Families and first-time pilots want to take aerial pictures on a walk or a holiday without carrying a case. They need a foldable camera quadcopter with a hand-held remote, showing its live picture on their own phone.

The buyer is a brand that sells online at the cheap end of the market. The kit travels by parcel, and a broken propeller must not send it back: the owner should renew one with a household screwdriver. The listing's pictures sell it, so the remote should look like a proper radio transmitter. It flies outdoors in dry weather and lands on grass and paving.

A separately sold obstacle sensor plugs into the aircraft's back. Its plug is fixed.

The maker builds toys and small electronics. It has a toolroom, plastics and assembly lines, and regular suppliers for sheet metal, castings, machined parts, rubber, springs, textiles, printing, circuit boards and packaging.

| Need | Target or limit |
|---|---|
| Volume | 100,000 kits a year |
| Aircraft folded | within 165 × 110 × 65 mm |
| Flying weight | at most 200 g |
| Flight | 12 min; two flights without a charger |
| Full-throttle lift, battery half used | at least 1.5 × weight |
| Charging for one flight | 5 V USB-C, at most 90 min |
| Camera | 720p, from level to straight down |
| Sensor plug | 3.5 mm, four poles, 14 mm long, IEC 60603-11 |
| Hard landing | 4 × weight on one corner |
| Control range | 80 m in the open |
| Remote stowed | within 190 × 105 × 50 mm; IEC R03 cells |
| Phone | 65 to 75 mm wide, 8 to 10 mm thick, up to 200 g |

The designer's answer:

**Twelve minutes in the air**

I estimate 175 g for the aircraft, 47 g for a spare battery and 130 g for the remote, all still to be weighed. A battery's cell alone weighs 32 g; its case adds 12 g, and its boards, sockets, leads and screws about 3 g. I size flight for the 175 g.

Each rotor must lift 0.43 N. At 138 mm across and 7,600 rpm, with an assumed thrust coefficient of 0.06, it gives 0.06 × 1.225 × 127² × 0.138⁴ = 0.43 N. Hover takes about 24 W. A 3.7 V, 1,800 mAh cell holds 6.7 Wh, so 12 minutes uses 4.8 Wh, or 72%.

**The choices that set the layout**

| Choice | Alternative | Why it loses |
|---|---|---|
| 138 mm rotors | 100 mm rotors | Hover power rises by 138/100 to 33 W; the cell is empty at 12 min |
| Front and rear arms fold at two levels | All at one level | Another 9 mm shank each side: 95 + 18 = 113 mm, over 110 |
| Two exchangeable batteries | One fixed double cell | 175 + 32 = 207 g, over 200 |
| Motor leads through the hinge axis | Leads looped outside the hub | The loop lies in the gap where the arm meets its stops |
| Phone holder folds into the remote's face | Holder fixed open | About 150 mm deep, over 105 |

**Arms that pass each other**

The front hubs stand at 31.6 mm above the ground and the rear hubs at 5.3 mm. Front arms fold back and rear arms fold forward beneath them. They open by 125° and 120°, which puts the motors 185 mm apart across and 170 mm fore and aft. The rotor discs then clear each other by about 32 mm fore and aft.

The price is an order of opening: the long front legs stand in the rear arms' path, so the front pair opens first.

**A hinge without metal bearings**

Each hub turns on a 4.6 mm post below and a 7 mm journal above, both moulded. At 0.8 N of thrust, 85.5 mm out, the moment is 68 N·mm; bearings about 7 mm apart carry 10 N each. A hard landing, 6.9 N at a foot 91 mm out, raises that to about 90 N, which has to be tested. The journal has a 4.6 mm bore for three 0.7 mm leads, which twist there instead of being dragged.

Nobody needs a motor to unfold an arm. A 0.3 mm steel leaf drops into a notch at either end of the swing. At 17 N/mm and 0.7 mm of lift it presses with 12 N. I expect it to hold 0.04 N·m, four times a motor's peak reaction of 0.0095 N·m. The ends of the gaps in the shells are the stops.

**Rotors that give way**

A brushless 1503 motor drives each rotor directly, without gears or brushes to wear. Hover asks 0.0047 N·m of its rated 0.006. Full throttle at 9,950 rpm asks 0.0047 × (9,950/7,600)² = 0.008 N·m: inside the peak, but above the continuous rating, so it is for bursts.

Each blade pivots on its own shouldered screw. It folds for packing, yields when struck, and comes off with one cross-head screw. Loose blades cost width: the folded aircraft is 88 mm over its motor pods but 95 mm over the blades.

**Legs and cameras near the ground**

A front foot pushed toward the body with 4 × 1.72 = 6.9 N has a 36 mm lever. A rib under the motor seat and two screws 5.8 mm from it close that moment: 6.9 × 36 / 5.8 = 43 N on the rib, and about 21 N on each screw.

If the arms give further, four belly feet touch first. They stand 0.7 mm below the camera housing at its lowest tilt.

A 2 g servo turns the camera directly. Even 6 g hung 10 mm off the axis asks only 0.0006 N·m, against 0.015 rated.

**Battery and wiring**

The pack slides in from behind on rails, until a moulded latch clicks. Its blade connector is rated at 20 A, with 17.5 A expected at full throttle and 19 A in a surge, so the margin is thin. Walls around the plug take the push and pull off its solder joints. The charger is in the pack, so one battery charges while the other flies.

The main board lies on the deck above. Two of its screws flank the motion sensor, because blades pass at up to 2 × 10,400/60 = 347 Hz and the board must not resonate there. Motor and lamp leads are soldered to it; the servo and video leads plug in.

**A remote that closes flat**

The holder swings over by 180°. Its jaw slides 27 mm on two springs of 0.28 N/mm each. A flexible finger holds it open with an estimated 0.28 N·m; a 200 g phone, 75 mm wide, asks 1.96 N × 47.5 mm = 0.09 N·m if the remote is turned over.

The two folding antennas are for looks. The working aerials are 31 mm wires, a quarter wave at 2.4 GHz.

**What each piece is made from**

At 100,000 kits a year, moulds pay for nearly every plastic shape. They ask for even walls, draft, and openings that the two halves can form.

| Pieces | Material | Process |
|---|---|---|
| Body shells, panel, button, arms and covers, camera halves, battery cases, remote mouldings | ABS | injection moulding |
| Blades | PA6, which bends before it breaks | injection moulding |
| Headlight lenses | PC | injection moulding |
| Face panels | PC film | die cutting |
| Detent springs | stainless spring steel 301 | stamping and forming |
| Blade screws | C10C steel, nickel-plated | cold heading, thread rolling |
| Jaw springs | spring steel | coiling |
| Cell pads, barometer cover | foam | die cutting |
| Four circuit designs | FR4 | etching, reflow soldering |

Most shell walls are 1.1 to 1.4 mm. Only the phone holder needs slides in its mould, for its hooks.

I buy motors, servo, cameras, video module, cells, connectors, switches, stick units, battery contacts, O-rings, standard screws and the kit's screwdriver.

**Building and mending it**

The aircraft is stacked from the belly up: video board, rear arms, camera, lower shell, main board, front arms, then upper shell. Loose pieces lie in their seats until a shell closes over them. Six screws from below hold the upper shell; four are reached through the empty battery bay. The battery and front blades go on last.

Motor and blade screws have a dry nylon patch, because liquid thread lock cracks ABS. A blade is the owner's repair. An arm is not: it means opening the body and unsoldering three leads. For the blades, the box also holds a cross-head driver that fits their screws and a spare of each hand; these aren't drawn.

**Against the brief**

| Target | Verdict |
|---|---|
| 100,000 a year | not shown; the processes suit it, but mould cavities and line hours are to be worked out, for a million blades a year (8 fitted and 2 spare in each kit) among others |
| Folded size | met with the blades laid along the body: 148 × 95 × 58 mm, within 165 × 110 × 65; nothing locks them there, so a clip or band has to be added |
| Weight | to be tested; 175 g estimated, up to 198 g with rotor guards and longer legs |
| 12 min, twice | to be tested; 72% of each cell in steady hover, up to 87% with guards |
| Lift | to be tested; 1.7 × weight estimated at 3.7 V, but only 1.5 × with 23 g of guards and longer legs |
| Charging | to be tested; about 80 min at 1.65 A |
| Camera | met: 720p module, 0 to 90°; its live picture on the phone is to be tested over the Wi-Fi module, with an app that isn't part of the model |
| Sensor plug | met: four-pole socket, bore 14.2 mm deep for the plug's 14 |
| Hard landing | to be tested |
| Landing on grass | missed where it stands over about 21 mm, as the rear blades turn 5.3 + 7.2 + 9 = 21.5 mm above the ground; the folded height leaves room for legs 65 − 58 = 7 mm longer, which raises that to about 28 mm, and taller grass needs a landing mat |
| Range | to be tested |
| Remote stowed | met: 164 × 90 × 44 mm, within 190 × 105 × 50, with three R03 cells |
| Phone | width met: the hooks' tips open to 79 mm; hold missed on square-edged phones over 8.5 mm thick, which the hooks don't reach over, and to be tested on all others; hooks about 2 mm longer are needed before release, and room to stow them is still to be worked out: the jaw's would strike the lower shell's front wall as they unhook, and the holder's the end of their pocket |
| Blade change | met with the driver and the spare blade of each hand in the box; without that driver, a household that has no small cross-head screwdriver would be stuck, as the screw's recess is 2.4 mm across |
| Low price | not costed |
| Parcel | not shown; the packaging is still to be designed and drop-tested, and the lithium batteries need their UN 38.3 transport tests |

The charger and the 5 V converter also need bench tests. The rotors have no guards; firmware stops a stalled motor, and only pulling the battery isolates everything. That doesn't keep a child's fingers out, so finger safety is missed. Before release each rotor needs a guard that comes off for folding, and the aircraft is to be weighed, flown and tested for lift with all four on. How the guards grip the motor pods, clear the blades and are carried is still to be worked out. If my estimates hold, the four and the longer legs may add 23 g together, with no lift to spare, as 1.7 × 175 / 1.5 = 198 g; hover then takes 24 × (198/175)¹·⁵ = 29 W, or 87% of a cell in 12 minutes, and landing loads rise by 13%. The model doesn't yet have these guards, the longer legs, the clip or band for the folded blades, or the longer phone hooks and room to stow them.

design.py (build123d, millimetres) builds the pieces and their assembly, and ends with product, the parts list, where each made piece names the folder of its shop programs. Its other words: bodies: what moves as one, the first standing still; joins: how the copies of a body hold; joints: a tree, each at 0 in the pose drawn; stops: copies that meet at the end of a range; springs: their two ends; cables: drawn only; order: each copy with the way it comes from, and how far; show: about six seconds of the product at work; limbs: a latch, tab or flap that bends as part of its piece; yearly: how many are made in a year; spec: the ratings, loads, sizes and flows of such a product; drives: what moves each axis; tools: tool points with their payload; balances: it walks, flies, swims or balances. Part 1 of 3:

FILE: design.py
"""Folding camera quadcopter with its battery, a spare battery and its remote.

x is the aircraft's right, y its nose, z up from the floor. 
An outline is a list of corners (x, y) or (x, y, radius); both() completes one that is given for its right half."""

import math
from functools import cache

from build123d import *


SIDES = (1, -1)
DRAFT = 1
WALL = 1.1
PLAY = 0.1  # a side, on moulded journals and pilots

# Thread-forming screws: (thread, length, head diameter, head height, pilot hole)
ARM_SCREW = (1.2, 4, 2.3, 1, 0.95)
BOARD_SCREW = (1.4, 4, 2.7, 1.16, 1.1)
PACK_SCREW = (1.2, 8, 2.3, 1, 0.95)
SHELL_SCREW = (1.7, 6, 3.2, 1.41, 1.35)
ANTENNA_SCREW = (1.4, 5, 4.6, 0.9, 1.1)
JAW_SCREW = (1.4, 3, 4.6, 0.9, 1.1)

# Levels of the body
BELLY_Z = 4  # underside
HULL_Z = 12.5  # seam of belly cover and lower shell
CHIN_Z = 27.3  # underside of the shoulders
DECK_Z = 31.5  # seam of lower and upper shell
DECK_T = 1.2
KNUCKLE_Z = 37.5  # where the flanks start to lean in
CREASE_Z = 47

# Upper shell
SKIN = 1.2
CROWN_R = 65
SPINE_Y, SPINE_STEP = -70, 14
SPINE = (39.8, 42.1, 44.2, 46, 47.7, 49, 49.9, 50.3, 49.9, 48.5, 45.2, 38.8)
RIM = [(0, 80, 55), (20.5, 76.3, 18), (31.3, 57.5, 6), (31.3, 27, 14), (22.6, 5.5, 20), (21.3, -12), (21.2, -42.5, 6), (14.6, -59.4, 6), (0, -62.8, 36)]
LEAN = (2.5, 2.5, 5, 2.4, 1.5, 1.5, 2, 5)  # how far each flank of the rim has moved in at CREASE_Z
PLATE_RISE, PLATE_STEP = 1.7, 0.95  # the shoulder plates, and the step along their inner edge
PLATE = [(18.4, 50.3, 3), (20.4, 53.3, 3), (29, 60.3), (37, 66), (37, 47), (28.7, 38.6, 4), (25.3, 32.2, 4), (24, 24.3, 1), (22, 22.8, 1), (20.2, 9.6, 3), (18.2, 6.2), (17, 7.2)]
PLATE_CORE = [(22.6, 48.8, 1), (27, 52.5, 1), (27, 40.5, 1), (22.6, 33, 1)]
PLATE_FRONT, PLATE_FRONT_ANGLE = (24.5, 56.6), 39  # a point of the plate's front edge, and its direction
GILLS, GILL_ANGLE = [(20, 25.6), (20, 20.8)], -52
HORN = [(29.2, 57), (32.5, 57), (32.5, 60.5, 3), (30.9, 68.2, 0.8), (29.2, 68.4)]
HORN_TOP = 40.6
GAP_WALL = [(17, 38.8), (18, 37.9), (25.4, 44.2), (31, 46.2), (30.6, 47.5), (24.7, 45.4)]
TAIL_SEAM = (-57.4, 36)  # y on the centre line, radius

# Socket panel and power button
PANEL = [(0, 22.5), (4.5, 22.5, 1), (7.5, 25.4, 1.5), (13.3, 20.9, 2), (14, 17.5), (13.9, 10.3, 1.5), (12.5, 8.6, 1), (11.2, -3), (10.4, -7.5, 3), (7, -10, 3), (0, -10)]
PANEL_PAD = [(7.3, 24.3), (12.7, 20.4), (13.4, 17.4), (13.3, 10.6), (11.8, 9.6), (11.7, 18.2), (10.9, 19.4), (9.3, 18.3), (7.3, 20)]
PANEL_T, GROOVE_W, GROOVE_DEEP = 1.3, 0.6, 0.35
SOCKET_Y, SOCKET_D = 5.5, 6.2
RING_D, KEYHOLE_D, KEYHOLE_W = 13, 19, 8.8
PANEL_SCREWS, PANEL_SEAT_Z = [(0, 18), (0, -5.5)], 43.2
BUTTON = [(0, -52.7), (5.5, -52.7, 1.5), (7.9, -55.9, 0.4), (0, -57.2, 30)]
BUTTON_Y, BUTTON_FLANGE_Z = -54.6, 39.4

# Lower shell and belly cover
HULL = [(0, 46), (9, 46, 1.5), (9, 65, 2), (23.5, 65, 3), (23.5, 44, 3), (18.5, 37, 3), (18.5, -56, 1.5), (0, -56)]
HULL_DRAFT = 0.6
HIP = [(16, -26), (31, -38.5, 5), (31, -47, 4), (24.5, -56, 3), (16, -56)]
HIP_POCKETS = [[(18.2, -29.4, 1.1), (27.6, -37.1, 1.1), (18.2, -38.2, 1.1)],
               [(18.2, -45.6, 1.1), (24.5, -46.8), (29.6, -46.4, 1.1), (23.7, -55, 0.9), (23.7, -50, 1.5), (20, -50, 1.5), (20, -54.7, 0.85), (18.2, -54.7, 0.85)]]
REAR_STOP = [(23.2, -50), (26, -48.6), (28.2, -49.6), (24.3, -54.9), (23.2, -54.9)]  # the block that an open rear arm bears on
SHOULDER = [(15, 71.6), (29.3, 71.6, 4), (32.5, 60.5, 4), (32.5, 44), (15, 44)]
TRAY = [(0, 85), (40, 85), (40, 13), (20, 13), (20, 38.6), (0, 38.6)]
THUMB_Y = -47  # inner face of the wall that the battery's barb catches behind
SHELL_SCREWS = [(26.2, 53), (14.3, 0), (14.3, -47.5)]
DRIVER_HOLE = 4  # in the belly, under each shell screw that lies in the battery bay
GUIDE_Y, GUIDE_RUN = 9, 7  # ribs in the bay centre the pack from here on, after a taper of that length
BELLY_SCREWS = [(14.6, 40), (21.85, -52)]
SHELL_SEAT_Z, BELLY_SEAT_Z = 32.6, 10.8
BELLY_FEET, BELLY_FOOT_D, BELLY_FOOT_H = [(16.5, 54.5), (14, -24)], 5.4, 2  # when the arms give in a landing, these meet the ground before either camera
LEAD_WINDOW = (0, 41.8, 10, 3.6)  # x, y, width, length
LAMP_AT, LAMP_ANGLE, LAMP_H = (26, 66.7), 30, 3.6  # on the rim; the way its wall faces
LAMP_FLANGE, LAMP_FOOT = (-2.6, -1.45, -2.6, 2.6), 1.5  # the lens's flange, and how deep it stands in the lower shell

# Arms. Each is drawn about its hinge, for the right side.
FRONT_FOLD, REAR_FOLD = 125, 120  # they bring the centre of thrust within 3 of the centre of mass
FRONT_HINGE, FRONT_MOTOR = (23.8, 26.5, 31.6), (2.2, -85.5)
REAR_HINGE, REAR_MOTOR = (24.5, -42, 5.3), (9.5, 84)
FRONT_SHANK = [(5.2, 2.8), (11.9, -9.6, 5), (7.2, -80), (-1.8, -80), (0.9, -14.5, 5), (-5.2, -2.8)]
REAR_SHANK = [(4.6, -0.5), (13.5, 78), (4.3, 79), (-4.6, 0.5)]
FRONT_RAMP = ((6, -20), -63, 11, 4.4)  # where the shank starts to climb, the way it climbs, run, rise
REAR_RAMP = ((2.7, 24), 83.5, 11, 1.2)
FRONT_ARM_SCREWS, REAR_ARM_SCREWS = [(6.3, -4.8), (3.1, -70.5)], [(3.1, 10.5), (7.8, 69)]  # from above at the root, from below at the pod
POD_SCREW, POD_PROP = (-4.2, 6.1), 1.6  # from a front motor toward its hinge, and across: a screw at each side of the leg, and the rib that it props the seat with
OVAL = (4.9, -54.5)
ARM_H, ARM_SEAM = 7, 2.2
HUB_D, POD_D = 12, 20
JOURNAL_D, JOURNAL_H, LEAD_BORE = 7, 2, 4.6
PIVOT_D = 4.6
LEAF_T, LEAF_W, LEAF_L, LEAF_SPAN = 0.3, 4, 19, 17  # detent spring
LEAF_R, LEAF_ANGLE, LEAF_FLAT, LEAF_Z = 1.2, 35, 1.7, 2.8
NOTCH_DEEP, PRELOAD = 0.4, 0.3  # 17 N/mm: the detent holds 0.04 N m, four times the motor's peak torque

# Motor 1503 and blades
BELL_D, BELL_H, MOTOR_H = 18, 6.7, 9
BASE_D, BASE_T, BASE_HOLES = 16.6, 2, 10
MOTOR_SHAFT, BEARING_D, BEARING_W = 1.5, 4, 2
SEAT_DEEP, MOTOR_LEADS = 1, 6.2
MOTOR_KV, WINDING_OHMS, MOTOR_AMPS, SHUNT_MILLIOHMS = 4300, 0.17, 4.5, 20  # rpm a volt; lead to lead; the limit that its driver keeps, by that shunt
BLADE_PIVOT = 5
EYE_D, EYE_H, END_PLAY = 6.8, 3.1, 0.15
BLADE_HEAD_D, BLADE_HEAD_H, SHOULDER_D, SHOULDER_H, BLADE_THREAD = 4.8, 0.9, 2.8, 2.5, 2.3
# along the blade, leading edge, trailing edge, height of the chord at the blade's axis, pitch, thickness
BLADE = [(1, 2.7, 2.4, 1.55, 0, 2.1), (4.5, 4.3, 3.1, 1.75, 7, 1.8), (8, 5.9, 4.7, 1.95, 13, 1.45), (14, 7.7, 7.9, 2.4, 16, 1.25), (21, 8.1, 9.4, 2.6, 16, 1.15), (30, 8.1, 8.9, 2.85, 14, 1.05),
         (40, 7.5, 8, 3.1, 11.5, 0.95), (50, 6.3, 6.6, 3.35, 9.5, 0.85), (57, 5.1, 5.1, 3.5, 8, 0.8), (61.5, 4.1, 3.5, 3.6, 7, 0.75), (64, 3, 0.8, 3.65, 7, 0.7)]
BLADE_EDGE = 0.4

# Camera
CAMERA_Y, CAMERA_Z = 58, 15.6
CAMERA = [(0, 7.5), (8.8, 7.5, 3), (8.8, -7.5, 3), (0, -7.5)]
CAMERA_FRONT, CAMERA_BACK = 10.5, 6
CAMERA_SCREWS = [(5.7, 4.4), (-5.7, -4.4)]
TRUNNION_D, SPLINE_D, SPLINE_FLATS = 6, 3.4, 2.4
MODULE, LENS_D = 8, 6
SERVO, SERVO_X, SERVO_AXIS = (11.2, 15.8, 8), 10.7, 4  # case; its inner face; its output from the front end
FLOW_Y = -16
VIDEO, VIDEO_Y, VIDEO_Z = (22, 30, 0.8), 20, 8.4
VIDEO_SCREWS = [(8.5, 32.5), (-8.5, 7.5)]

# Main board
BOARD_Z, BOARD_T = 34.5, 1
BOARD = [(0, 35), (14, 35, 1.5), (14, 3.8, 1), (11.4, 2, 1), (11.4, -2, 1), (14, -3.8, 1), (14, -43.7, 1), (11.4, -45.5, 1), (11.4, -58, 1.5), (0, -58)]
GYRO_Y = -10  # a screw on each side of it halves the board's span: 550 Hz at least, over the 350 Hz of the passing blades
BOARD_SCREWS = [(side * x, y) for x, y in ((10.6, 31.6), (11.4, GYRO_Y), (8, -52.5)) for side in SIDES]
BUTTON_LEGS, BUTTON_LEG = [(side * 5.4, -55.6) for side in SIDES], 1.5  # the power button stands in the board by them
MOTOR_PADS = {"front": [(12.4, 10.8 + 4 * k) for k in (-1, 0, 1)], "rear": [(12.4, -37.5 + 4 * k) for k in (-1, 0, 1)]}
VIDEO_SOCKET, SERVO_SOCKET, LAMP_PADS, AERIAL_PAD = (-3.9, 31.6), (3.9, 31.6), [(12.4, 27), (12.4, 24.8)], (-12.4, -24)
PLUG_X, PLUG_Y, PLUG_PITCH, PLUG_PIN = 5, 20, 5, 1.5  # the battery's blade connector
PLUG_W, PLUG_T, PLUG_REACH = 10, 4.2, 8  # its body, and from its middle to the tips of its blades
JACK_PINS, JACK_PIN = [(2.6, 2.6), (-2.6, 2.6), (-2.6, -2.6), (2.6, -2.6)], 0.7
JACK_BORE, JACK_H = 3.6, 14.2  # for the 3.5 mm plug of IEC 60603-11, 14 long
BAROMETER, WIRE_HOLE = (-7.5, -15), 0.8
SWITCH_H, SWITCH_TRAVEL = 2, 0.25
BUTTON_LASH = 0.4  # over each button's flange, so that no sum of tolerances holds its switch down

# Battery, drawn from the middle of its front face's lower edge
PACK_AT = (0, 16.5, 12.55)
PACK_W, PACK_H, PACK_SEAM, PACK_WALL = 33, 17.5, 12.6, 1.1
PACK_L, PACK_BULGE, CAP_L, CAP_GAP = 72.6, 3, 5.4, 0.05
PACK_SCREWS, PACK_SEAT_Z = [(14.2, -2.3), (14.2, -70)], 16.2
LABEL = (20, 37, -34)  # recess: width, length, middle
RUNNER_X, RUNNER_H = 11, 0.7
LEAD_IN = (1.2, 0.8)  # length and height of the bevels above and below the front face
TONGUE_W, TONGUE_ROOT, TONGUE_TIP, LATCH_LIFT = 12, -52, -77, 5.3  # the latch, and the degrees that a thumb bends it in with 3 N
TONGUE_T, THUMB_PAD, TONGUE_STOP = 1.4, (9, 7), 3.2  # from its root to its barb; the pad on its tip; the level at which the cap stops it, clear of the cell
CELL, CELL_Y, CELL_Z = (30, 47, 12), -43.7, 2.9
CELL_PAD, PAD_GAP, BULKHEAD_T = (22, 8, 2), 1.4, 1.25  # foam before, behind and over the cell, squeezed to that gap by a bulkhead at each end
CELL_FRONT, CELL_REAR, CELL_TOP = CELL_Y + CELL[1] / 2, CELL_Y - CELL[1] / 2, CELL_Z + CELL[2]
THERMISTOR, THERMISTOR_AT = (3.5, 6, 0.5), (-10.5, -26)  # on top of the cell
CAP_PINS, CAP_PIN, CAP_WEB_X, CAP_PEG_Y = [(side * 6, -72) for side in SIDES], 2, 10.5, -75.5  # the lid pins the cap's ear, and the floor takes a peg under each of its webs
PACK_BOARDS = [[(x, -1.2), (side * 11.4, -1.2), (side * 11.4, -5, 1), (side * 14.6, -5), (side * 14.6, -17.5), (x, -17.5)] for side, x in zip(SIDES, (-0.3, -0.7))]  # protection and charger
PACK_BOARD_Z, PACK_BOARD_SCREWS = 7, [(8.3, -15.1), (-12.4, -15.1)]
USB_X, CELL_PADS = -6, [(4.3, -15), (12.2, -15)]
LINK_PADS = [[(x, -14.1), (x, -16.1)] for x in (1.3, -3.9)]  # on the protection board and on the charger
THERMISTOR_PADS, CHARGE_LAMP = [(-13.2, -9.3), (-13.2, -11.3)], (-13.2, -6.9)
USB_LEGS = [(3.7, -3.5), (-3.7, -3.5)]
USB_KEEPER_W, USB_KEEPER_H = 9.2, 1.3  # the lid's wall reaches into the notch and keeps the charging socket down
PACK_SOCKET_PINS = [(PLUG_X + side * PLUG_PITCH / 2, -5.6) for side in SIDES]

# Remote, drawn with x along it and its antennas toward +y
REMOTE = [(0, 37.7), (59.5, 37.7, 6), (78.5, 27.5, 5), (82, -25.5, 5), (63, -42, 5), (44, -38.3, 8), (0, -38.3)]
REMOTE_FACE = [(0, 36.6), (60, 36.6, 4), (75.4, 26.5, 3), (75.4, -23.4, 3), (61.4, -36.3, 3), (44, -35.9, 8), (0, -35.9)]
REMOTE_H, REMOTE_SEAM, REMOTE_WALL = 30, 14, 1.4
FACE_PANEL, FILM_T = [(21, 23.8, 1.5), (40, 35.2, 3), (59.6, 35.2, 3), (74.2, 25.7, 2.5), (74.2, -22.8, 2.5), (61, -34.7, 2.5), (42.5, -34.7, 3), (35, -24, 4), (21, -24, 1.5)], 0.5
KEYS, KEY, KEY_SWITCH_H = [(61.5, 22.6), (29.2, 14.2), (29.2, -5.6), (47.8, -25.2)], (9, 7.8, 1.5), 5
STICK_X, BEZEL_D, BEZEL_H, STICK_OPENING = 54.7, 31.5, 3, 21.4
DOME_R, DOME_RIM, KNOB_D, KNOB_H, KNOB_Z = 13, 4, 15.5, 4.6, 16
STICK_Z, STICK_LEAN, LEVER_D, LEVER_TOP, STEM_D = 5.2, 20, 3.6, 11, 4
STICK_GRIP, STICK_FIT = 5.5, 0.08  # the dome's socket: its depth, and how much narrower than the lever its six crush ribs stand
STICK_PINS = [*((-7.7, 2.5 * k) for k in (-1, 0, 1)), *((2.5 * k, -7.7) for k in (-1, 0, 1))]
HOLDER_W, HOLDER_FRONT, HOLDER_BACK, HOLDER_SEAM = 37.6, 37.4, -36, -25.5
HOLDER_Y, HOLDER_Z, HOLDER_PIN = -32, 23, 3.6
HOLDER_BED, HOLDER_ROOF, HOLDER_RIB = 24.3, 28.5, 2.2  # underside
HOOK_H, HOOK_KNEE, HOOK_TIP, HOOK_REACH = 10, 3.5, 8.5, 2.2  # from the bed: each hook leans over a round-edged phone 7 to 12 thick between its knee and its tip, but over a square-edged one only up to 8.5
FIXED_HOOK_Y, JAW_HOOK_X, POCKET_Y = -22, (8, 12.5), -17.2  # the holder's hooks, the jaw's, and the end of the pocket that the first swing in
CATCH_DEEP, NAIL_LEDGE = 5.8, 0.8  # below the bed, the edge that the jaw's hooks snap under; the roof's overhang
TOOTH_W, TOOTH_TIP = 25.6, (-38.9, 21.65)  # the skirt of the knuckle, which snaps over the finger as the holder opens
FINGER_W, FINGER_T, FINGER_ROOT, FINGER_BEND = 24, 2.1, 6, 3.4  # 20 N/mm: the detent holds 0.28 N m, and a phone of 240 g asks 0.11
JAW_TRAVEL, JAW_GRIP, JAW_RELEASE = 27, 0.3, 1.3  # out, for phones 57 to 82 wide; in, which the shell keeps it from when shut; out, as it unhooks
JAW_LIP_T, JAW_STEM, JAW_SEAT, JAW_POST, JAW_POSTS = 1.6, 13, 25.5, 3.2, [(0, 16), (0, 31)]
JAW_FACE = HOLDER_FRONT - NAIL_LEDGE - JAW_LIP_T
COIL_D, COIL_WIRE, COIL_X, COIL_Z, COIL_Y, COIL_L = 3.4, 0.5, 14.3, 26.4, -25.4, 57  # the jaw's two springs
HOLDER_RECESS = [(0, 34), (12.8, 34, 1), (14.6, 38), (20, 38), (20, 25), (14, 19.6, 2), (9.6, -19, 2.5), (0, -19)]
FACE_STEPS, FACE_STEP = [[(18, 23.3), (42, 37.7), (42, 40), (18, 40)], [(18, -25.3), (34.3, -25.3), (44.6, -40), (18, -40)]], 0.45  # the face lies lower before and behind each panel
KEY_HATCH, KEY_HATCH_ANGLE = 2.3, 38  # pitch and direction of the crossed grooves on each key
ANTENNA_PAD, ANTENNA_PAD_T = (41, 57, 25), 0.8  # on the front wall behind each antenna's eye: from, to, top
ANTENNA_AT, ANTENNA_L, ANTENNA_T, ANTENNA_Z = (47.5, 42.8), 80, 4, (18.8, 14.4)
SPIGOT_D, SPIGOT_H, CORD, RING_POCKET = 3, 3.35, 1, 0.7  # an O-ring under each antenna, squeezed by a fifth, keeps its setting
REMOTE_BOARD = [(0, 29), (67, 29, 3), (67, -14, 3), (54, -30, 2), (41, -30, 2), (33, -22, 2), (21.5, -22, 1), (21.5, -15.2, 1), (0, -15.2)]
REMOTE_BOARD_Z, REMOTE_BOARD_T, REMOTE_BOARD_SCREWS = 17, 1.2, [(42, 22), (37, -16)]
REMOTE_BOARD_TOP, REMOTE_HOLE = REMOTE_BOARD_Z + REMOTE_BOARD_T, 0.9
REMOTE_SCREWS, REMOTE_SEAT_Z = [(71.5, -19), (50, 32.3), (28, -31)], 10.5
SLIDE_SWITCH, SLIDE_PINS, SLIDE_TRAVEL = (-9, 24), (-2, 0, 2), 2
REMOTE_LAMP, BUZZER, SUPPLY_PADS, REMOTE_AERIAL_PAD = (9, 24), (-15, 8), [(16, -12), (-16, 20)], (21, 15)
AAA_D, AAA_L, CELL_PITCH, BAY = 10.3, 44.3, 11.8, (49.8, 35.2, 12.7)  # IEC R03
PLATE_T, PIP_H = 0.4, 1.4  # of a cell contact: the pip reaches a nub of 0.8, the standard's shortest, with the cell's shoulder 0.6 clear of the lugs
CELL_START = BAY[0] - AAA_L - PLATE_T - PIP_H
DOOR, DOOR_SCREWS = (64, 38.6, 2.1), [(28.8, 0), (-28.8, 0)]


def both(half):
    """The whole outline from its right half, which starts and ends on the centre line."""
    whole = [*half, *((-x, *rest) for x, *rest in half[-2:0:-1])]
    return [p for p in whole if p[0] or len(p) > 2]


def paired(points):
    return [(side * x, y) for x, y in points for side in SIDES]


def pair(shape):
    return [shape, shape.mirror(Plane.YZ)]


def turned(point, angle, about=(0, 0)):
    c, s = math.cos(math.radians(angle)), math.sin(math.radians(angle))
    return (about[0] + c * point[0] - s * point[1], about[1] + s * point[0] + c * point[1], *point[2:])


def oblong(x, y, width, length, radius=0, angle=0):
    return [turned((u * width / 2, v * length / 2, radius), angle, (x, y)) for u, v in ((1, 1), (-1, 1), (-1, -1), (1, -1))]


def span(x0, x1, y0, y1, radius=0):
    return oblong((x0 + x1) / 2, (y0 + y1) / 2, abs(x1 - x0), abs(y1 - y0), radius)


def outline(points, z=0, inset=0):
    """The face within the corners, at height z; inset moves all sides in, or each by its own amount."""
    count = len(points)
    corners = [Vector(p[0], p[1], z) for p in points]
    insets = list(inset) if isinstance(inset, (list, tuple)) else [inset] * count
    ways = [(corners[(k + 1) % count] - corners[k]).normalized() for k in range(count)]
    hand = math.copysign(1, sum(a.cross(b).Z for a, b in zip(corners, corners[1:] + corners[:1])))
    runs = []
    for k, corner in enumerate(corners):
        a, b = ways[k - 1], ways[k]
        sine = a.cross(b).Z
        tip = corner + (b * insets[k - 1] - a * insets[k]) * (hand / sine)
        radius = points[k][2] if len(points[k]) > 2 else 0
        radius = radius and max(radius - math.copysign(1, sine) * hand * (insets[k - 1] + insets[k]) / 2, 0.4)
        half = math.atan2(abs(sine), a.dot(b)) / 2
        reach = radius * math.tan(half)
        runs.append((tip - a * reach, tip + (b - a).normalized() * radius * (1 / math.cos(half) - 1), tip + b * reach))
    edges = []
    for run, following in zip(runs, runs[1:] + runs[:1]):
        if run[0] != run[2]:
            edges.append(Edge.make_three_point_arc(*run))
        edges.append(Edge.make_line(run[2], following[0]))
    return Face(Wire(edges))


def prism(plan, z0, z1, draft=DRAFT, inset=0):
    """An outline or a flat face drawn from z0 to z1, narrowing by the draft."""
    face = Pos(0, 0, z0) * plan if isinstance(plan, Face) else outline(plan, z0, inset)
    solid = Solid.extrude(face, (0, 0, z1 - z0))
    walls = [f for f in solid.faces() if abs(f.normal_at().Z) < 0.5]
    return solid.draft(walls, Plane((0, 0, z0), z_dir=(0, 0, z1 - z0)), draft) if draft else solid


def tiers(points, *levels):
    """Straight flanks through the outline at each (z, inset)."""
    return Solid.make_loft([outline(points, z, inset).outer_wire() for z, inset in levels], ruled=True)


def tapered(start, z0, end, z1, radius):
    """Flat flanks from one oblong to another, with their four edges rounded."""
    a, b = ([(x, y, z) for x, y, _ in corners] for corners, z in ((start, z0), (end, z1)))
    solid = Solid(Shell([Face(Wire.make_polygon(p)) for p in (a, b, *([a[k - 1], a[k], b[k], b[k - 1]] for k in range(4)))]))
    return solid.fillet(radius, solid.edges().filter_by(lambda e: abs((e % 0).Z) > 0.1))


def post(at, d, z0, z1, draft=DRAFT):
    """A round post or hole, d across at z0, narrowing to z1."""
    plane, height = Plane((at[0], at[1], z0), x_dir=(0, 1, 0), z_dir=(0, 0, z1 - z0)), abs(z1 - z0)
    return Solid.make_cone(d / 2, d / 2 - height * math.tan(math.radians(draft)), height, plane) if draft else Solid.make_cylinder(d / 2, height, plane)


def rod(start, end, d):
    way = Vector(end) - Vector(start)
    return Solid.make_cylinder(d / 2, way.length, Plane(start, z_dir=way))


def block(x0, x1, y0, y1, z0, z1):
    return Solid.make_box(abs(x1 - x0), abs(y1 - y0), abs(z1 - z0), Plane((min(x0, x1), min(y0, y1), min(z0, z1))))


def across(profile, x0, x1):
    """An outline in y and z, drawn along x."""
    return Solid.extrude(Plane.YZ.offset(x0) * outline(profile), (x1 - x0, 0, 0))


def cut(shapes):
    add(shapes, mode=Mode.SUBTRACT)


def common(first, *others):
    for other in others:
        first = first.intersect(other)
        first = Compound(first) if isinstance(first, list) else first
    return first


def screw_seats(places, screw, seat, outside, inside):
    """Cuts a counterbore from outside to the head's seat, and the clearance hole on to inside."""
    lean = 2 * abs(outside - seat) * math.tan(math.radians(DRAFT))
    cut([post(at, screw[2] + 0.4 + lean, outside, seat) for at in places])
    cut([post(at, screw[0] + 0.25, seat, inside, 0) for at in places])


def pilot_holes(places, screw, mouth, seat):
    """Cuts the holes that screws with their heads at seat form their thread in."""
    floor = seat + math.copysign(screw[1] + 0.6, mouth - seat)
    cut([post(at, screw[4], mouth, floor, 0) for at in places])


# The arm hinge: a post under the hub, a socket over it, and a leaf spring on its inboard side

LEAF_BEND = LEAF_R + LEAF_T / 2
LEAF_RISE = 2 * LEAF_BEND * (1 - math.cos(math.radians(LEAF_ANGLE))) + LEAF_FLAT * math.sin(math.radians(LEAF_ANGLE))
LEAF_FOOT = 2 * LEAF_BEND * math.sin(math.radians(LEAF_ANGLE)) + LEAF_FLAT * math.cos(math.radians(LEAF_ANGLE))
LEAF_X = -(HUB_D / 2 - NOTCH_DEEP - PRELOAD + LEAF_RISE + LEAF_T)  # its back, from the hinge


def hinge_seat(hinge, floor):
    """Adds the thrust face, the pivot post and the two corners that the detent spring stands in, on both sides."""
    x, y, z = hinge
    parts = [post(hinge, PIVOT_D, floor, z + ARM_SEAM - 0.2, 0)]
    if z - PLAY > floor + 0.3:
        parts.append(post(hinge, HUB_D - 2, floor, z - PLAY))
    else:
        parts.append(post(hinge, HUB_D - 3, floor - 0.2, z - PLAY, 0))
    for end in SIDES:
        back, near, tip = x + LEAF_X, y + end * LEAF_SPAN / 2, y + end * (LEAF_L / 2 + PLAY)
        corner = [(back, near), (back, tip), (back + 1.6, tip), (back + 1.6, tip + end * WALL), (back - WALL, tip + end * WALL), (back - WALL, near)]
        parts += [prism(corner, z - 0.4, z + LEAF_Z + LEAF_W, 0.5), prism(span(back - 0.5, back + 1.3, near + end * 0.2, tip + end * 0.5), z - 0.4, z + LEAF_Z, 0.5)]
    add([copy for part in parts for copy in pair(part)])


def hinge_socket(hinge, top):
    """The ring over a hub, and what is cut from it: the journal's bore, open inboard for the motor leads."""
    x, y, z = hinge
    mouth = z + ARM_H + 2 * PLAY
    ring = post(hinge, JOURNAL_D + 2 * SKIN + 0.6, top, mouth, 0.5)
    bore = post(hinge, JOURNAL_D + 2 * PLAY + 0.05, mouth - 1, top + 1, 0.5) + prism(span(x - 6.2, x, y - 1.7, y + 1.7), mouth - 1, top + 1, 0.5)
    return ring, bore


def swung(point, hinge, angle):
    return turned(point[:2], angle, hinge)


def front_notch():
    """The gap in the upper shell that a front arm swings in; its ends are the arm's stops."""
    folded = [swung(FRONT_SHANK[4], FRONT_HINGE, -0.2), swung(FRONT_SHANK[3], FRONT_HINGE, -0.2)]
    opened = [swung(FRONT_SHANK[1], FRONT_HINGE, FRONT_FOLD + 0.2), swung(FRONT_SHANK[2], FRONT_HINGE, FRONT_FOLD + 0.2)]
    along = lambda line, length: tuple(Vector(line[0]) + (Vector(line[1]) - Vector(line[0])).normalized() * length)[:2]
    corners = [along(folded, 4), along(folded, 0.3), (22.4, 12.6), (22.4, 18), (26, 26), opened[0], along(opened, 11), (37, 8)]
    return prism(corners, DECK_Z - 1, FRONT_HINGE[2] + ARM_H + 2 * PLAY, inset=-0.1)


def rear_notch():
    """The gap in the belly cover that a rear arm swings in; its ends are the arm's stops."""
    folded = [swung(p, REAR_HINGE, 0.2) for p in (REAR_SHANK[3], REAR_SHANK[2])]
    opened = [swung(p, REAR_HINGE, -REAR_FOLD - 0.2) for p in (REAR_SHANK[0], REAR_SHANK[1])]
    along = lambda line, length: tuple(Vector(line[0]) + (Vector(line[1]) - Vector(line[0])).normalized() * length)[:2]
    corners = [along(folded, 16), along(folded, 5), (REAR_HINGE[0] + 3, REAR_HINGE[1]), along(opened, 2), along(opened, 12), (35, -30)]
    return prism(corners, HULL_Z + 1, BELLY_Z + WALL + 0.05, 0.5, inset=-0.1)


def make_detent_spring():
    """Along y with its back on x = 0; the nose points to +x and sits in a notch of the hub."""
    with BuildPart() as spring:
        with BuildSketch():
            with BuildLine():
                turn = math.radians(LEAF_ANGLE)
                heel = LEAF_FOOT - LEAF_BEND * math.tan(turn / 2)
                nose = LEAF_T / 2 + heel * math.tan(turn)
                FilletPolyline((LEAF_T / 2, -LEAF_L / 2), (LEAF_T / 2, -heel), (nose, 0), (LEAF_T / 2, heel), (LEAF_T / 2, LEAF_L / 2), radius=LEAF_BEND)
            trace(line_width=LEAF_T)
        extrude(amount=LEAF_W)
    return spring.part


# Upper shell


@cache
def back():
    """All that lies under the aircraft's back: one arc, carried along the spine."""
    half, ribs = 40, []
    drop = CROWN_R - math.sqrt(CROWN_R**2 - half**2)
    for k, z in enumerate(SPINE):
        y = SPINE_Y + k * SPINE_STEP
        left, right = (-half, y, z - drop), (half, y, z - drop)
        ribs.append(Wire([Edge.make_three_point_arc(left, (0, y, z), right), *Wire.make_polygon([right, (half, y, z - 30), (-half, y, z - 30), left], close=False).edges()]))
    return Solid.make_loft(ribs)


def under(rise):
    return Pos(0, 0, rise) * back()


def flanks(inset, bottom=DECK_Z):
    lean = [inset + v for v in (*LEAN, *LEAN[::-1])]
    return tiers(both(RIM), (bottom, inset), (KNUCKLE_Z - 0.2 * inset, inset + 0.15), (CREASE_Z - 0.2 * inset, lean), (CREASE_Z + 7, lean))


def shoulder_plate():
    """The raised plate on the right shoulder; it wraps down the flank and ends in a horn beside the nose."""
    x, z = PLATE[0][0], CROWN_R - math.sqrt(CROWN_R**2 - PLATE[0][0] ** 2)
    level = Face(Wire([spine := Edge.make_spline([(x - 4, SPINE_Y + k * SPINE_STEP, h - z + PLATE_STEP) for k, h in enumerate(SPINE)]),
                       *Wire.make_polygon([spine @ 1, (x - 4, (spine @ 1).Y, 20), (x - 4, SPINE_Y, 20), spine @ 0], close=False).edges()]))
    with BuildPart() as plate:
        add(prism(PLATE, DECK_Z - 1, CREASE_Z + 6))
        add(flanks(-SKIN), mode=Mode.INTERSECT)
        add(under(PLATE_RISE), mode=Mode.INTERSECT)
        add(Solid.extrude(level, (30, 0, 0)), mode=Mode.INTERSECT)  # the level band along its inner edge
        cut(Pos(*PLATE_FRONT, 44.35) * Rot(0, 0, PLATE_FRONT_ANGLE) * Rot(0, 27, 0) * Rot(-22, 0, 0) * block(-12, 14, -6, 6, 0, 6))  # the bevel in front
        cut([prism(oblong(*at, 12, 1.2, angle=GILL_ANGLE), CREASE_Z + 6, CREASE_Z - 4, 1.5) for at in GILLS])
        add(tiers(HORN, (DECK_Z, 0), (KNUCKLE_Z, 0.12), (HORN_TOP, (0.2, 1.5, 1.2, 0.6, 0.2))))
    return plate.part


def lamp_place(side):
    place = Pos(*LAMP_AT, DECK_Z + LAMP_H / 2) * Rot(0, 0, LAMP_ANGLE)
    return place if side > 0 else Pos(0, 0, 2 * DECK_Z + LAMP_H) * Rot(0, 180, 0) * place


def lamp_notch():
    return prism(oblong(*turned((-0.4, 0), LAMP_ANGLE, LAMP_AT), 2.4, 3.4, angle=LAMP_ANGLE), DECK_Z - 1, DECK_Z + LAMP_H + 0.05, 2, inset=-0.1)


def make_upper_shell():
    high, low, keep = CREASE_Z + 6, CREASE_Z - 4, FRONT_HINGE[2] + ARM_H + 2 * PLAY
    ceiling, bed = under(-SKIN / 2), under(-PANEL_T - 0.5)
    ring, bore = hinge_socket(FRONT_HINGE, CREASE_Z + 3)
    bosses, gap_wall = [post(at, 4.1, CREASE_Z + 4, SHELL_SEAT_Z + 1.2, 0.6) for at in SHELL_SCREWS], prism(GAP_WALL, CREASE_Z + 3, DECK_Z + 0.3, 0.5)
    y, radius = TAIL_SEAM
    seam = post((0, y + radius), 2 * radius + GROOVE_W, KNUCKLE_Z, CREASE_Z, 0) - post((0, y + radius), 2 * radius - GROOVE_W, KNUCKLE_Z, CREASE_Z, 0)
    with BuildPart() as shell:
        add([common(flanks(0), under(0)), *pair(shoulder_plate())])
        cut([common(flanks(SKIN, DECK_Z - 1), under(-SKIN - 0.1)), *pair(common(prism(PLATE_CORE, KNUCKLE_Z + 2, high) - [gap_wall, bosses[0]], under(PLATE_RISE - SKIN - 0.4)))])
        # inside: the panel's bed and screw cups, screw bosses, hinge sockets, pins over the detent springs, a wall behind each arm gap
        add([common(prism(both(PANEL), high, low, inset=-1.3), ceiling) - under(-PANEL_T - WALL),
             *(common(post(at, 5.8, CREASE_Z + 3, PANEL_SEAT_Z), bed) for at in PANEL_SCREWS),
             *(copy for boss in bosses for copy in pair(common(boss, ceiling))),
             *pair(common(ring - bore, ceiling, flanks(SKIN / 2))),
             *(pin for end in SIDES for pin in pair(common(post((FRONT_HINGE[0] + LEAF_X, FRONT_HINGE[1] + end * 6.9), 2.2, CREASE_Z + 3, keep), ceiling))),
             *pair(common(gap_wall, ceiling, flanks(SKIN / 2)))])
        # outside: the panel's recess, the tail's seam, and the shallow frame of the power button
        cut([prism(both(PANEL), high, low, inset=-0.15) - under(-PANEL_T - 0.05),
             common(seam, block(-16, 16, y - 1, y + 5, KNUCKLE_Z, CREASE_Z)) - under(-GROOVE_DEEP),
             prism(both(BUTTON), CREASE_Z, KNUCKLE_Z, 0, inset=(-1.1, 0.05, 0.05, -1.1, -1.1)) - under(-GROOVE_DEEP + 0.05)])
        cut([*(post(at, 3.7, high, PANEL_SEAT_Z + 1) + post(at, BOARD_SCREW[0] + 0.25, PANEL_SEAT_Z + 2, PANEL_SEAT_Z - 1, 0) for at in PANEL_SCREWS),
             post((0, SOCKET_Y), SOCKET_D + 0.2, high, low, 0), prism(both(BUTTON), CREASE_Z, BUTTON_FLANGE_Z, 0, inset=-PLAY), *pair(front_notch()), *pair(lamp_notch())])
        pilot_holes(paired(SHELL_SCREWS), SHELL_SCREW, SHELL_SEAT_Z + 1.2, SHELL_SEAT_Z)
    return shell.part


def make_socket_panel():
    top = CREASE_Z + 6
    socket = (0, SOCKET_Y)
    keyhole = lambda grow: post(socket, KEYHOLE_D + 2 * grow, CREASE_Z - 2, top, 0) + block(-KEYHOLE_W / 2 - grow, KEYHOLE_W / 2 + grow, SOCKET_Y, 30, CREASE_Z - 2, top)
    with BuildPart() as panel:
        add(common(prism(both(PANEL), CREASE_Z - 4, top, inset=0.1), under(0)) - under(-PANEL_T))
        add(pair(common(prism(PANEL_PAD, CREASE_Z - 2, top), under(0.55)) - under(-PANEL_T / 2)))
        cut(keyhole(GROOVE_W / 2) - keyhole(-GROOVE_W / 2) - under(-GROOVE_DEEP))
        cut(post(socket, RING_D + GROOVE_W, CREASE_Z, top, 0) - post(socket, RING_D - GROOVE_W, CREASE_Z, top, 0) - under(-GROOVE_DEEP))
        cut(post(socket, SOCKET_D, top, CREASE_Z - 2, 0))
        add([common(post(at, 3.3, top - 3, PANEL_SEAT_Z + 1), under(-PANEL_T / 2)) for at in PANEL_SCREWS])
        pilot_holes(PANEL_SCREWS, BOARD_SCREW, PANEL_SEAT_Z + 1, PANEL_SEAT_Z)
    return panel.part


def make_power_button():
    with BuildPart() as button:
        add(common(prism(both(BUTTON), BUTTON_FLANGE_Z - 0.5, CREASE_Z - 3, inset=0.02), under(0)))
        add(common(prism(both(BUTTON), BUTTON_FLANGE_Z - 1, CREASE_Z - 4, inset=-0.9), under(-SKIN - 0.1 - BUTTON_LASH)))  # the flange that keeps it in
        cut(prism(oblong(0, BUTTON_Y, 9, 1.8, 0.6), BUTTON_FLANGE_Z - 1.1, BUTTON_FLANGE_Z + 1))
        add(post((0, BUTTON_Y), 2.2, BUTTON_FLANGE_Z + 1.2, BOARD_Z + BOARD_T + SWITCH_H))
        add([post(at, BUTTON_LEG, BUTTON_FLANGE_Z - 0.9, BOARD_Z - 1, 0.5) for at in BUTTON_LEGS])
        chamfer(button.edges().group_by(Axis.Z)[0], 0.3)
    return button.part


def make_headlight_lens():
    """Its wall faces +x. The nose fills the corner between rim and horn; turned over, it serves the other side."""
    nose = [(-2, -1.55), (0.15, -1.55), (0.15, -2.6), (1.2, -2.6), (3.9, 2, 0.8), (0.15, 4.6), (0.15, 1.55), (-2, 1.55)]
    with BuildPart() as lens:
        add([prism(plan, 0, side * height) for plan, height in ((nose, LAMP_H / 2), (span(*LAMP_FLANGE), LAMP_H / 2 + LAMP_FOOT)) for side in SIDES])
    return lens.part


# Lower shell and belly cover

HULL_INSET = (DECK_Z - HULL_Z) * math.tan(math.radians(HULL_DRAFT))  # the hull's outline at its seam


def bay_mouth():
    return prism(span(-PACK_W / 2 - 0.45, PACK_W / 2 + 0.45, -66, -50), HULL_Z - 0.5, DECK_Z - DECK_T, HULL_DRAFT)


def trunnion_slot():
    r = TRUNNION_D / 2 + PLAY
    face = Plane.YZ.offset(HULL[1][0] - 0.6) * outline([(CAMERA_Y - r - 0.15, HULL_Z - 1), (CAMERA_Y + r + 0.15, HULL_Z - 1), (CAMERA_Y + r - 0.03, CAMERA_Z + r, r - 0.1), (CAMERA_Y - r + 0.03, CAMERA_Z + r, r - 0.1)])
    return Solid.extrude(face, (2.6, 0, 0))


BLADE_Z = PACK_BOARD_Z + BOARD_T + 2.2  # of the battery's contacts, over its underside
PLUG_FOOT = PACK_AT[2] + BLADE_Z - 2.4


def plug_pocket():
    """The battery plug drops into it, with a slot for its blades; its walls take the push and pull of the pack off the solder joints."""
    body, slot = PLUG_W / 2, PLUG_PITCH / 2 + 0.7
    half = [(0, PLUG_T / 2), (body, PLUG_T / 2), (body, -PLUG_T / 2), (slot, -PLUG_T / 2), (slot, -PLUG_REACH - 0.4), (0, -PLUG_REACH - 0.4)]
    return Pos(PLUG_X, PLUG_Y) * prism(both(half), DECK_Z, PLUG_FOOT, 0.5, inset=-0.13)


def plug_holder():
    """The walls of the pocket, which hang from the deck, and two gussets that run forward from them."""
    ceiling, front, rear, half = DECK_Z - DECK_T + 0.1, PLUG_Y + PLUG_T / 2 + 1.3, PACK_AT[1] + 0.15, PLUG_W / 2 + 1.3
    slope = across([(front - 1, DECK_Z), (front - 1, PLUG_FOOT), (TRAY[-1][1], CHIN_Z + 1), (TRAY[-1][1], DECK_Z)], -20, 20)
    gussets = [common(prism(span(x - 0.6, x + 0.6, front - 0.5, TRAY[-1][1] - 0.8), ceiling, PLUG_FOOT, 0.5), slope) for x in (PLUG_X - half + 1, PLUG_X + half - 1)]
    return [prism(span(PLUG_X - half, PLUG_X + half, rear, front), ceiling, PLUG_FOOT, 0.5), *gussets]


def hip_window():
    return span(18.5, 19.8, REAR_HINGE[1] - 1.4, REAR_HINGE[1] + 1.4, 0.4)


def make_lower_shell():
    ceiling, chin = DECK_Z - DECK_T, CHIN_Z + WALL
    inner = HULL_INSET + WALL + 0.2
    _, bore = hinge_socket(REAR_HINGE, ceiling + 0.5)
    with BuildPart() as shell:
        # the deck with its bevelled chin, the hull under it, and a hip over each rear hinge
        add(tiers(both(RIM), (DECK_Z, 0), (ceiling, 0.05), (CHIN_Z, 3)))
        add(pair(tiers(SHOULDER, (DECK_Z, 0), (ceiling, 0.05), (CHIN_Z, 3))))
        add(prism(both(HULL), DECK_Z, HULL_Z, HULL_DRAFT))
        add(pair(prism(HIP, DECK_Z, HULL_Z, HULL_DRAFT)))
        # hollows: battery bay, camera cheeks and hips from below, the shoulders from above
        cut(common(prism(both(HULL), HULL_Z, ceiling, HULL_DRAFT, inner), prism(span(-30, 30, -60, TRAY[-1][1] - 1.3), HULL_Z, ceiling, HULL_DRAFT)))
        cut(prism(both(HULL), HULL_Z, CHIN_Z, HULL_DRAFT, inner))
        cut(bay_mouth())
        cut([pocket for plan in HIP_POCKETS for pocket in pair(prism(plan, HULL_Z, ceiling, 0.55))])
        cut(pair(common(bore, block(0, 40, -60, 0, 0, ceiling))))
        cut(common(tiers(both(RIM), (DECK_Z + 0.1, 1.3), (ceiling + 0.4, 1.4), (chin, 3.7)), prism(both(TRAY), DECK_Z + 0.1, chin - 1)))
        cut(pair(trunnion_slot()))
        # battery stops and guides, the plug's pocket, and the ribs that hold the servo down
        guide = PACK_W / 2 + PLAY / 2
        add(pair(prism([(guide + 0.6, GUIDE_Y - GUIDE_RUN), (guide, GUIDE_Y), (guide, PACK_AT[1] + 1), (guide + 1.2, PACK_AT[1] + 1), (guide + 1.2, GUIDE_Y - GUIDE_RUN)], ceiling + 0.1, PLUG_FOOT, 0.5)))
        add(plug_holder())
        add(pair(prism(span(12.5, 17.4, PACK_AT[1] + 0.15, PACK_AT[1] + 1.5), ceiling + 0.1, HULL_Z + 2, 0.5)))
        add([prism(span(10, 22.6, y - 0.6, y + 0.6), CHIN_Z + 0.1, CAMERA_Z + SERVO[2] / 2, 0.5) for y in (CAMERA_Y - 9.5, CAMERA_Y - 4.8)])
        # screws: cups for the upper shell's, bosses for the belly cover's and the board's
        cups = paired(SHELL_SCREWS)
        add([post(at, 6, chin - 0.1 if at[1] > TRAY[-1][1] else DECK_Z - 0.1, SHELL_SEAT_Z + 1.8) for at in cups])
        cut([post(at, 4, SHELL_SEAT_Z + 1.9, SHELL_SEAT_Z + 1.2) for at in cups])
        screw_seats(cups, SHELL_SCREW, SHELL_SEAT_Z, CHIN_Z, SHELL_SEAT_Z + 2)
        add([post(at, 4.1, CHIN_Z + 0.1, BELLY_SEAT_Z + 1.2, 0.6) if at[1] > 0 else post(at, 3.65, HULL_Z + 0.1, BELLY_SEAT_Z + 1.2) for at in paired(BELLY_SCREWS)])
        pilot_holes(paired(BELLY_SCREWS), SHELL_SCREW, BELLY_SEAT_Z + 1.2, BELLY_SEAT_Z)
        add([post(at, 3.5, DECK_Z - 0.1, BOARD_Z) for at in BOARD_SCREWS])
        cut([post(at, BOARD_SCREW[4], BOARD_Z, ceiling + 0.6, 0) for at in BOARD_SCREWS])
        add(post((0, SOCKET_Y), 2.6, DECK_Z - 0.1, BOARD_Z))  # props the board under the sensor socket
        # a slot for the flange of each headlight
        flange = [turned(corner, LAMP_ANGLE, LAMP_AT) for corner in span(*LAMP_FLANGE)]
        add(pair(common(prism(flange, chin - 0.1, DECK_Z, inset=-1.2), tiers(both(RIM), (DECK_Z, 0.5), (ceiling, 0.55), (chin - 0.1, 2.6)))))
        cut(pair(prism(flange, DECK_Z, DECK_Z - LAMP_FOOT - PLAY, 2, inset=-PLAY)))
        hinge_seat(FRONT_HINGE, chin - 0.1)
        cut(pair(post(FRONT_HINGE, HUB_D - 4.4, CHIN_Z - 1, FRONT_HINGE[2] - PLAY - SKIN) + post(FRONT_HINGE, PIVOT_D - 2, FRONT_HINGE[2] - 2, FRONT_HINGE[2] + 1, 0)))
        # ways for the battery connector and the leads
        cut([plug_pocket(), prism(oblong(*LEAD_WINDOW, 1), DECK_Z + 1, ceiling - 0.1, 0)])
        cut(prism(oblong(*LEAD_WINDOW, 1), chin + 1, CHIN_Z - 0.1, 0))
        cut(pair(prism(hip_window(), DECK_Z + 1, ceiling - 0.1, 0)))
    return shell.part


def vents():
    return [oblong(2.8 * k, VIDEO_Y, 1.2, 17, 0.55) for k in range(-3, 4)]


def belly_plan():
    """The hull's outline with a bay for the thumb under the battery's latch."""
    return both([*HULL[:-1], (9, HULL[-1][1], 1.5), (8, THUMB_Y - WALL - 0.25, 1.5), (0, THUMB_Y - WALL - 0.25)])


def runner_notch():
    return prism(span(RUNNER_X - 1.4, RUNNER_X + 1.4, -58, -54), HULL_Z + 1, PACK_AT[2] - RUNNER_H, 3)

def make_belly_cover():
    floor, seam = BELLY_Z + WALL, HULL_INSET
    with BuildPart() as cover:
        add(tiers(belly_plan(), (HULL_Z, seam), (BELLY_Z + 1.6, seam + 0.15), (BELLY_Z, seam + 1.3)))
        add(pair(prism(HIP, HULL_Z, BELLY_Z, inset=seam)))
        cut(tiers(belly_plan(), (HULL_Z, seam + WALL), (floor + 0.9, seam + WALL + 0.15), (floor, seam + WALL + 0.8)))
        cut(pair(prism([(14.5, -30), (18.8, -30), (29.8, -39.1, 4), (29.8, -46.6, 3), (23.9, -54.7, 2), (14.5, -54.7)], HULL_Z, floor, inset=seam - 0.1)))
        add(pair(prism(REAR_STOP, floor - 0.1, HULL_Z)))
        cut(pair(rear_notch()) + pair(runner_notch()))
        # grooves between the belly's ribs, and vents under the video board
        cut([prism(oblong(2.8 * k, -36, 1.2, 20, 0.55), BELLY_Z, BELLY_Z + 0.2, 0) for k in range(-3, 4)])
        cut([prism(plan, BELLY_Z - 0.1, floor + 0.1, 0) for plan in vents()])
        # rails for the battery, ribs for the servo, a fence for the flow camera
        add(pair(prism(span(RUNNER_X - 0.55, RUNNER_X + 0.55, -55, 3), floor - 0.1, PACK_AT[2] - RUNNER_H, 0.5)))
        add([prism(span(10, 22.5, y - 0.6, y + 0.6), floor - 0.1, CAMERA_Z - SERVO[2] / 2, 0.5) for y in (CAMERA_Y - 8, CAMERA_Y + 1)])
        add(prism(span(13, 19, CAMERA_Y + SERVO_AXIS - SERVO[1] - 1.35, CAMERA_Y + SERVO_AXIS - SERVO[1]), floor - 0.1, CAMERA_Z, 0.5))
        add(prism(oblong(0, FLOW_Y, MODULE + 2.4, MODULE + 2.4, 1), floor - 0.1, floor + 1.6) - prism(oblong(0, FLOW_Y, MODULE + 0.3, MODULE + 0.3), floor + 2, floor - 0.2))
        cut(post((0, FLOW_Y), LENS_D + 2 * PLAY, BELLY_Z, floor, 0))
        # feet, cored from inside
        add([post(at, BELLY_FOOT_D, BELLY_Z + 0.1, BELLY_Z - BELLY_FOOT_H) for at in paired(BELLY_FEET)])
        cut([post(at, BELLY_FOOT_D - 2 * WALL, floor + 0.1, floor - BELLY_FOOT_H) for at in paired(BELLY_FEET)])
        # screws
        cups = paired(BELLY_SCREWS)
        add([post(at, 6, floor - 0.1, HULL_Z) for at in cups])
        cut([post(at, 4, HULL_Z + 0.1, BELLY_SEAT_Z + 1.2) for at in cups])
        screw_seats(cups, SHELL_SCREW, BELLY_SEAT_Z, BELLY_Z, HULL_Z)
        cut([post(at, DRIVER_HOLE, BELLY_Z - 0.1, floor + 0.1, 0) for at in paired(SHELL_SCREWS[1:])])
        add([post(at, 3.4, floor - 0.1, VIDEO_Z) for at in VIDEO_SCREWS])
        pilot_holes(VIDEO_SCREWS, BOARD_SCREW, VIDEO_Z, VIDEO_Z + VIDEO[2] + 0.15)
        hinge_seat(REAR_HINGE, floor)
        cut(pair(post(REAR_HINGE, PIVOT_D - 2, BELLY_Z - 1, REAR_HINGE[2] + 1)))
    return cover.part


# Arms: a channel that carries the motor, and a tray that closes it from below

FRONT_ARM = dict(shank=FRONT_SHANK, motor=FRONT_MOTOR, ramp=FRONT_RAMP, screws=FRONT_ARM_SCREWS, hinge=FRONT_HINGE, fold=FRONT_FOLD, leg=8.6)
REAR_ARM = dict(shank=REAR_SHANK, motor=REAR_MOTOR, ramp=REAR_RAMP, screws=REAR_ARM_SCREWS, hinge=REAR_HINGE, fold=-REAR_FOLD, leg=10)


def arm_plan(arm, inset=0, hub=HUB_D):
    """Hub, shank and motor pod as one flat face."""
    with BuildSketch() as plan:
        add(outline(arm["shank"], 0, inset))
        Circle(hub / 2)
        with Locations(arm["motor"]):
            Circle(POD_D / 2 - inset)
        necks = [v for v in plan.vertices() if abs((Vector(v) - Vector(arm["motor"])).length - POD_D / 2 + inset) < 0.01 and Vector(v).length < Vector(arm["motor"]).length - 5]
        fillet(necks, 7 + inset)
    return plan.sketch.face()


def beneath(arm, z):
    """All that lies under the level z of the hub, which climbs with the shank."""
    start, way, run, rise = arm["ramp"]
    with BuildSketch(Plane((*start, 0), x_dir=turned((1, 0), way), z_dir=turned((0, -1), way))) as side:
        with BuildLine():
            FilletPolyline((-60, z), (1.5, z), (run - 1.5, z + rise), (110, z + rise), radius=7.5)
            Polyline((110, z + rise), (110, -70), (-60, -70), (-60, z))
        make_face()
    face = side.sketch.face()
    return Solid.extrude(Pos(face.normal_at() * -70) * face, face.normal_at() * 140)


def toward_hub(arm):
    return math.degrees(math.atan2(-arm["motor"][1], -arm["motor"][0]))


def motor_screws(arm):
    return [turned((BASE_HOLES / 2, 0), toward_hub(arm) + angle, arm["motor"]) for angle in (60, 180, 300)]


def pod_screws(arm):
    """Only the long front legs need them."""
    return [turned((POD_SCREW[0], side * POD_SCREW[1]), toward_hub(arm), arm["motor"]) for side in SIDES if arm is FRONT_ARM]


def arm_channel(arm):
    rise = arm["ramp"][3]
    top, (root, far) = ARM_H + rise, arm["screws"]
    seat = top - SEAT_DEEP
    with BuildPart() as channel:
        add(common(prism(arm_plan(arm), ARM_SEAM, top + 1), beneath(arm, ARM_H)))
        fillet(top_edges(channel.part, arm), 0.6)
        cut(common(prism(arm_plan(arm, WALL, HUB_D - 3.4), ARM_SEAM - 0.1, top), beneath(arm, ARM_H - WALL)))
        # hub: hollow journal, and a notch for the detent at each end of the swing
        add(post((0, 0), JOURNAL_D, ARM_H - 0.1, ARM_H + JOURNAL_H, 0))
        chamfer(channel.edges().filter_by(GeomType.CIRCLE).filter_by(lambda e: abs(e.radius - JOURNAL_D / 2) < 0.01).sort_by(Axis.Z)[-1], 0.3)
        cut(post((0, 0), LEAD_BORE, ARM_H + JOURNAL_H, ARM_H - 2, 0))
        notch = LEAF_R + LEAF_T + 0.1
        cut([post(turned((HUB_D / 2 - NOTCH_DEEP + notch, 0), angle), 2 * notch, ARM_H + 0.1, ARM_SEAM - 0.1, 0.5) for angle in (180, 180 - arm["fold"])])
        # motor seat
        add(post(arm["motor"], POD_D - WALL, top - 0.5, seat - WALL, 0))
        cut(post(arm["motor"], BASE_D + 0.3, top, seat, 0))
        cut([post(at, 1.85, top, seat - 2, 0) for at in motor_screws(arm)])
        cut(post(turned((MOTOR_LEADS, 0), toward_hub(arm), arm["motor"]), 3.2, top, seat - 2, 0))
        # the cover's screws
        add(post(root, 3.9, ARM_H - 0.7, ARM_H - 2.2))
        screw_seats([root], (*ARM_SCREW[:2], ARM_SCREW[2] - 0.2), ARM_H - 1.1, ARM_H, ARM_H - 3)
        add(post(far, 3.1, top - 0.7, rise + ARM_SEAM))
        pilot_holes([far], ARM_SCREW, rise + ARM_SEAM, rise + 1.1)
        cut(beneath(arm, ARM_SEAM))
        if arm is FRONT_ARM:
            add([post(at, 3.6, seat - 0.5, rise + ARM_SEAM) for at in pod_screws(arm)])
            cut([post(at, ARM_SCREW[4], rise + ARM_SEAM, seat, 0) for at in pod_screws(arm)])
            cut(prism(oblong(*OVAL, 2.6, 6.4, 1.25, -3), top + 0.1, top - 0.2, 0))
    return channel.part


def top_edges(part, arm, side=1):
    """The edges between an arm's flanks and its top (or, with side -1, its underside)."""
    faces = [f for f in part.faces() if f.normal_at().Z * side > 0.5]
    edges = [e for f in faces for e in f.edges()]
    return [e for e in edges if sum(e.is_same(other) for other in edges) == 1]


def arm_cover(arm):
    rise = arm["ramp"][3]
    root, far = arm["screws"]
    floor = -arm["hinge"][2]
    heel, toe = (turned((-reach, 0), toward_hub(arm), arm["motor"]) for reach in (3.3, 5.6))
    leg = lambda inset, z0, z1: tapered(oblong(*heel, arm["leg"] - 2 * inset, 10 - 2 * inset), z0, oblong(*toe, 5.4 - 2 * inset, 4.6 - 2 * inset), z1, 2 - inset)
    with BuildPart() as cover:
        add(prism(arm_plan(arm), rise + ARM_SEAM + 0.1, -1, 0.5))
        cut(beneath(arm, 0))
        fillet(top_edges(cover.part, arm, -1), 0.9)
        add(beneath(arm, ARM_SEAM), mode=Mode.INTERSECT)
        add(leg(0, rise + 0.5, floor))
        cut(prism(arm_plan(arm, WALL + 0.05, HUB_D - 3.4), rise + ARM_SEAM + 0.1, 0) - beneath(arm, WALL))
        cut(leg(WALL, rise + WALL + 0.1, floor + 1.4))
        # the eye that turns on the body's post, with a lip that passes its load to the hub
        add(post((0, 0), HUB_D - 2, WALL - 0.1, ARM_SEAM, 0))
        lip = post((0, 0), HUB_D - 3.65, ARM_SEAM - 0.1, ARM_SEAM + 1, 0) - post((0, 0), HUB_D - 5.8, 0, ARM_H, 0)
        add(common(lip, Rot(0, 0, toward_hub(arm)) * block(0, HUB_D, -HUB_D, HUB_D, 0, ARM_H)))
        cut(post((0, 0), PIVOT_D + 2 * PLAY, 0, ARM_SEAM, 0))
        chamfer(cover.edges().filter_by(GeomType.CIRCLE).filter_by(lambda e: abs(e.radius - PIVOT_D / 2 - PLAY) < 0.01).sort_by(Axis.Z)[0], 0.3)
        add([post(root, 2.7, WALL - 0.1, ARM_H - 2.2), post(root, 3.7, WALL - 0.1, ARM_SEAM, 0)])
        pilot_holes([root], ARM_SCREW, ARM_H - 2.2, ARM_H - 1.1)
        add([post(at, 4.6, rise + 0.5, rise + ARM_SEAM) for at in (far, *pod_screws(arm))])
        screw_seats([far, *pod_screws(arm)], ARM_SCREW, rise + 1.1, rise, rise + ARM_SEAM)
        if arm is FRONT_ARM:
            add(prism(oblong(*turned((POD_PROP, 0), toward_hub(arm), arm["motor"]), 1.3, 3.6, 0, toward_hub(arm)), rise + 0.5, rise + ARM_H - SEAT_DEEP - WALL))
    return cover.part


def mirrored(part):
    with BuildPart() as other:
        add(part.mirror(Plane.YZ))
    return other.part


@cache
def make_front_right_arm():
    return arm_channel(FRONT_ARM)


def make_front_left_arm():
    return mirrored(make_front_right_arm())


@cache
def make_rear_right_arm():
    return arm_channel(REAR_ARM)


def make_rear_left_arm():
    return mirrored(make_rear_right_arm())


@cache
def make_front_right_arm_cover():
    return arm_cover(FRONT_ARM)


def make_front_left_arm_cover():
    return mirrored(make_front_right_arm_cover())


@cache
def make_rear_right_arm_cover():
    return arm_cover(REAR_ARM)


def make_rear_left_arm_cover():
    return mirrored(make_rear_right_arm_cover())


# Outrunner 1503, bought: mounting face on z = 0, leads toward +x

TUBE_D, TUBE_TOP = 5, 6.2
STATOR_Z, STATOR_H, STATOR_D = 3, 2.6, 14.6
BEARING_Z = (1, 4.2)
THREAD_RELIEF = 0.5  # room for the run-out of a blade screw's thread


def make_motor_base():
    with BuildPart() as base:
        add(post((0, 0), BASE_D, 0, BASE_T, 0))
        chamfer(base.edges().filter_by(GeomType.CIRCLE).sort_by(Axis.Z)[-1], 0.5)
        add(post((0, 0), TUBE_D, BASE_T, TUBE_TOP, 0))
        cut([post((0, 0), BEARING_D, 0, BEARING_Z[0] + BEARING_W, 0), post((0, 0), BEARING_D, TUBE_TOP, BEARING_Z[1], 0), post((0, 0), 3.2, 0, TUBE_TOP, 0)])
        cut([post(turned((BASE_HOLES / 2, 0), angle), 1.6, 0, BASE_T, 0) for angle in (60, 180, 300)])
        cut([prism(oblong(*turned((MOTOR_LEADS - 0.7, 0), angle), 3.4, 4.4, 1.4, angle), 0, BASE_T, 0) for angle in (0, 120, 240)])
    return base.part
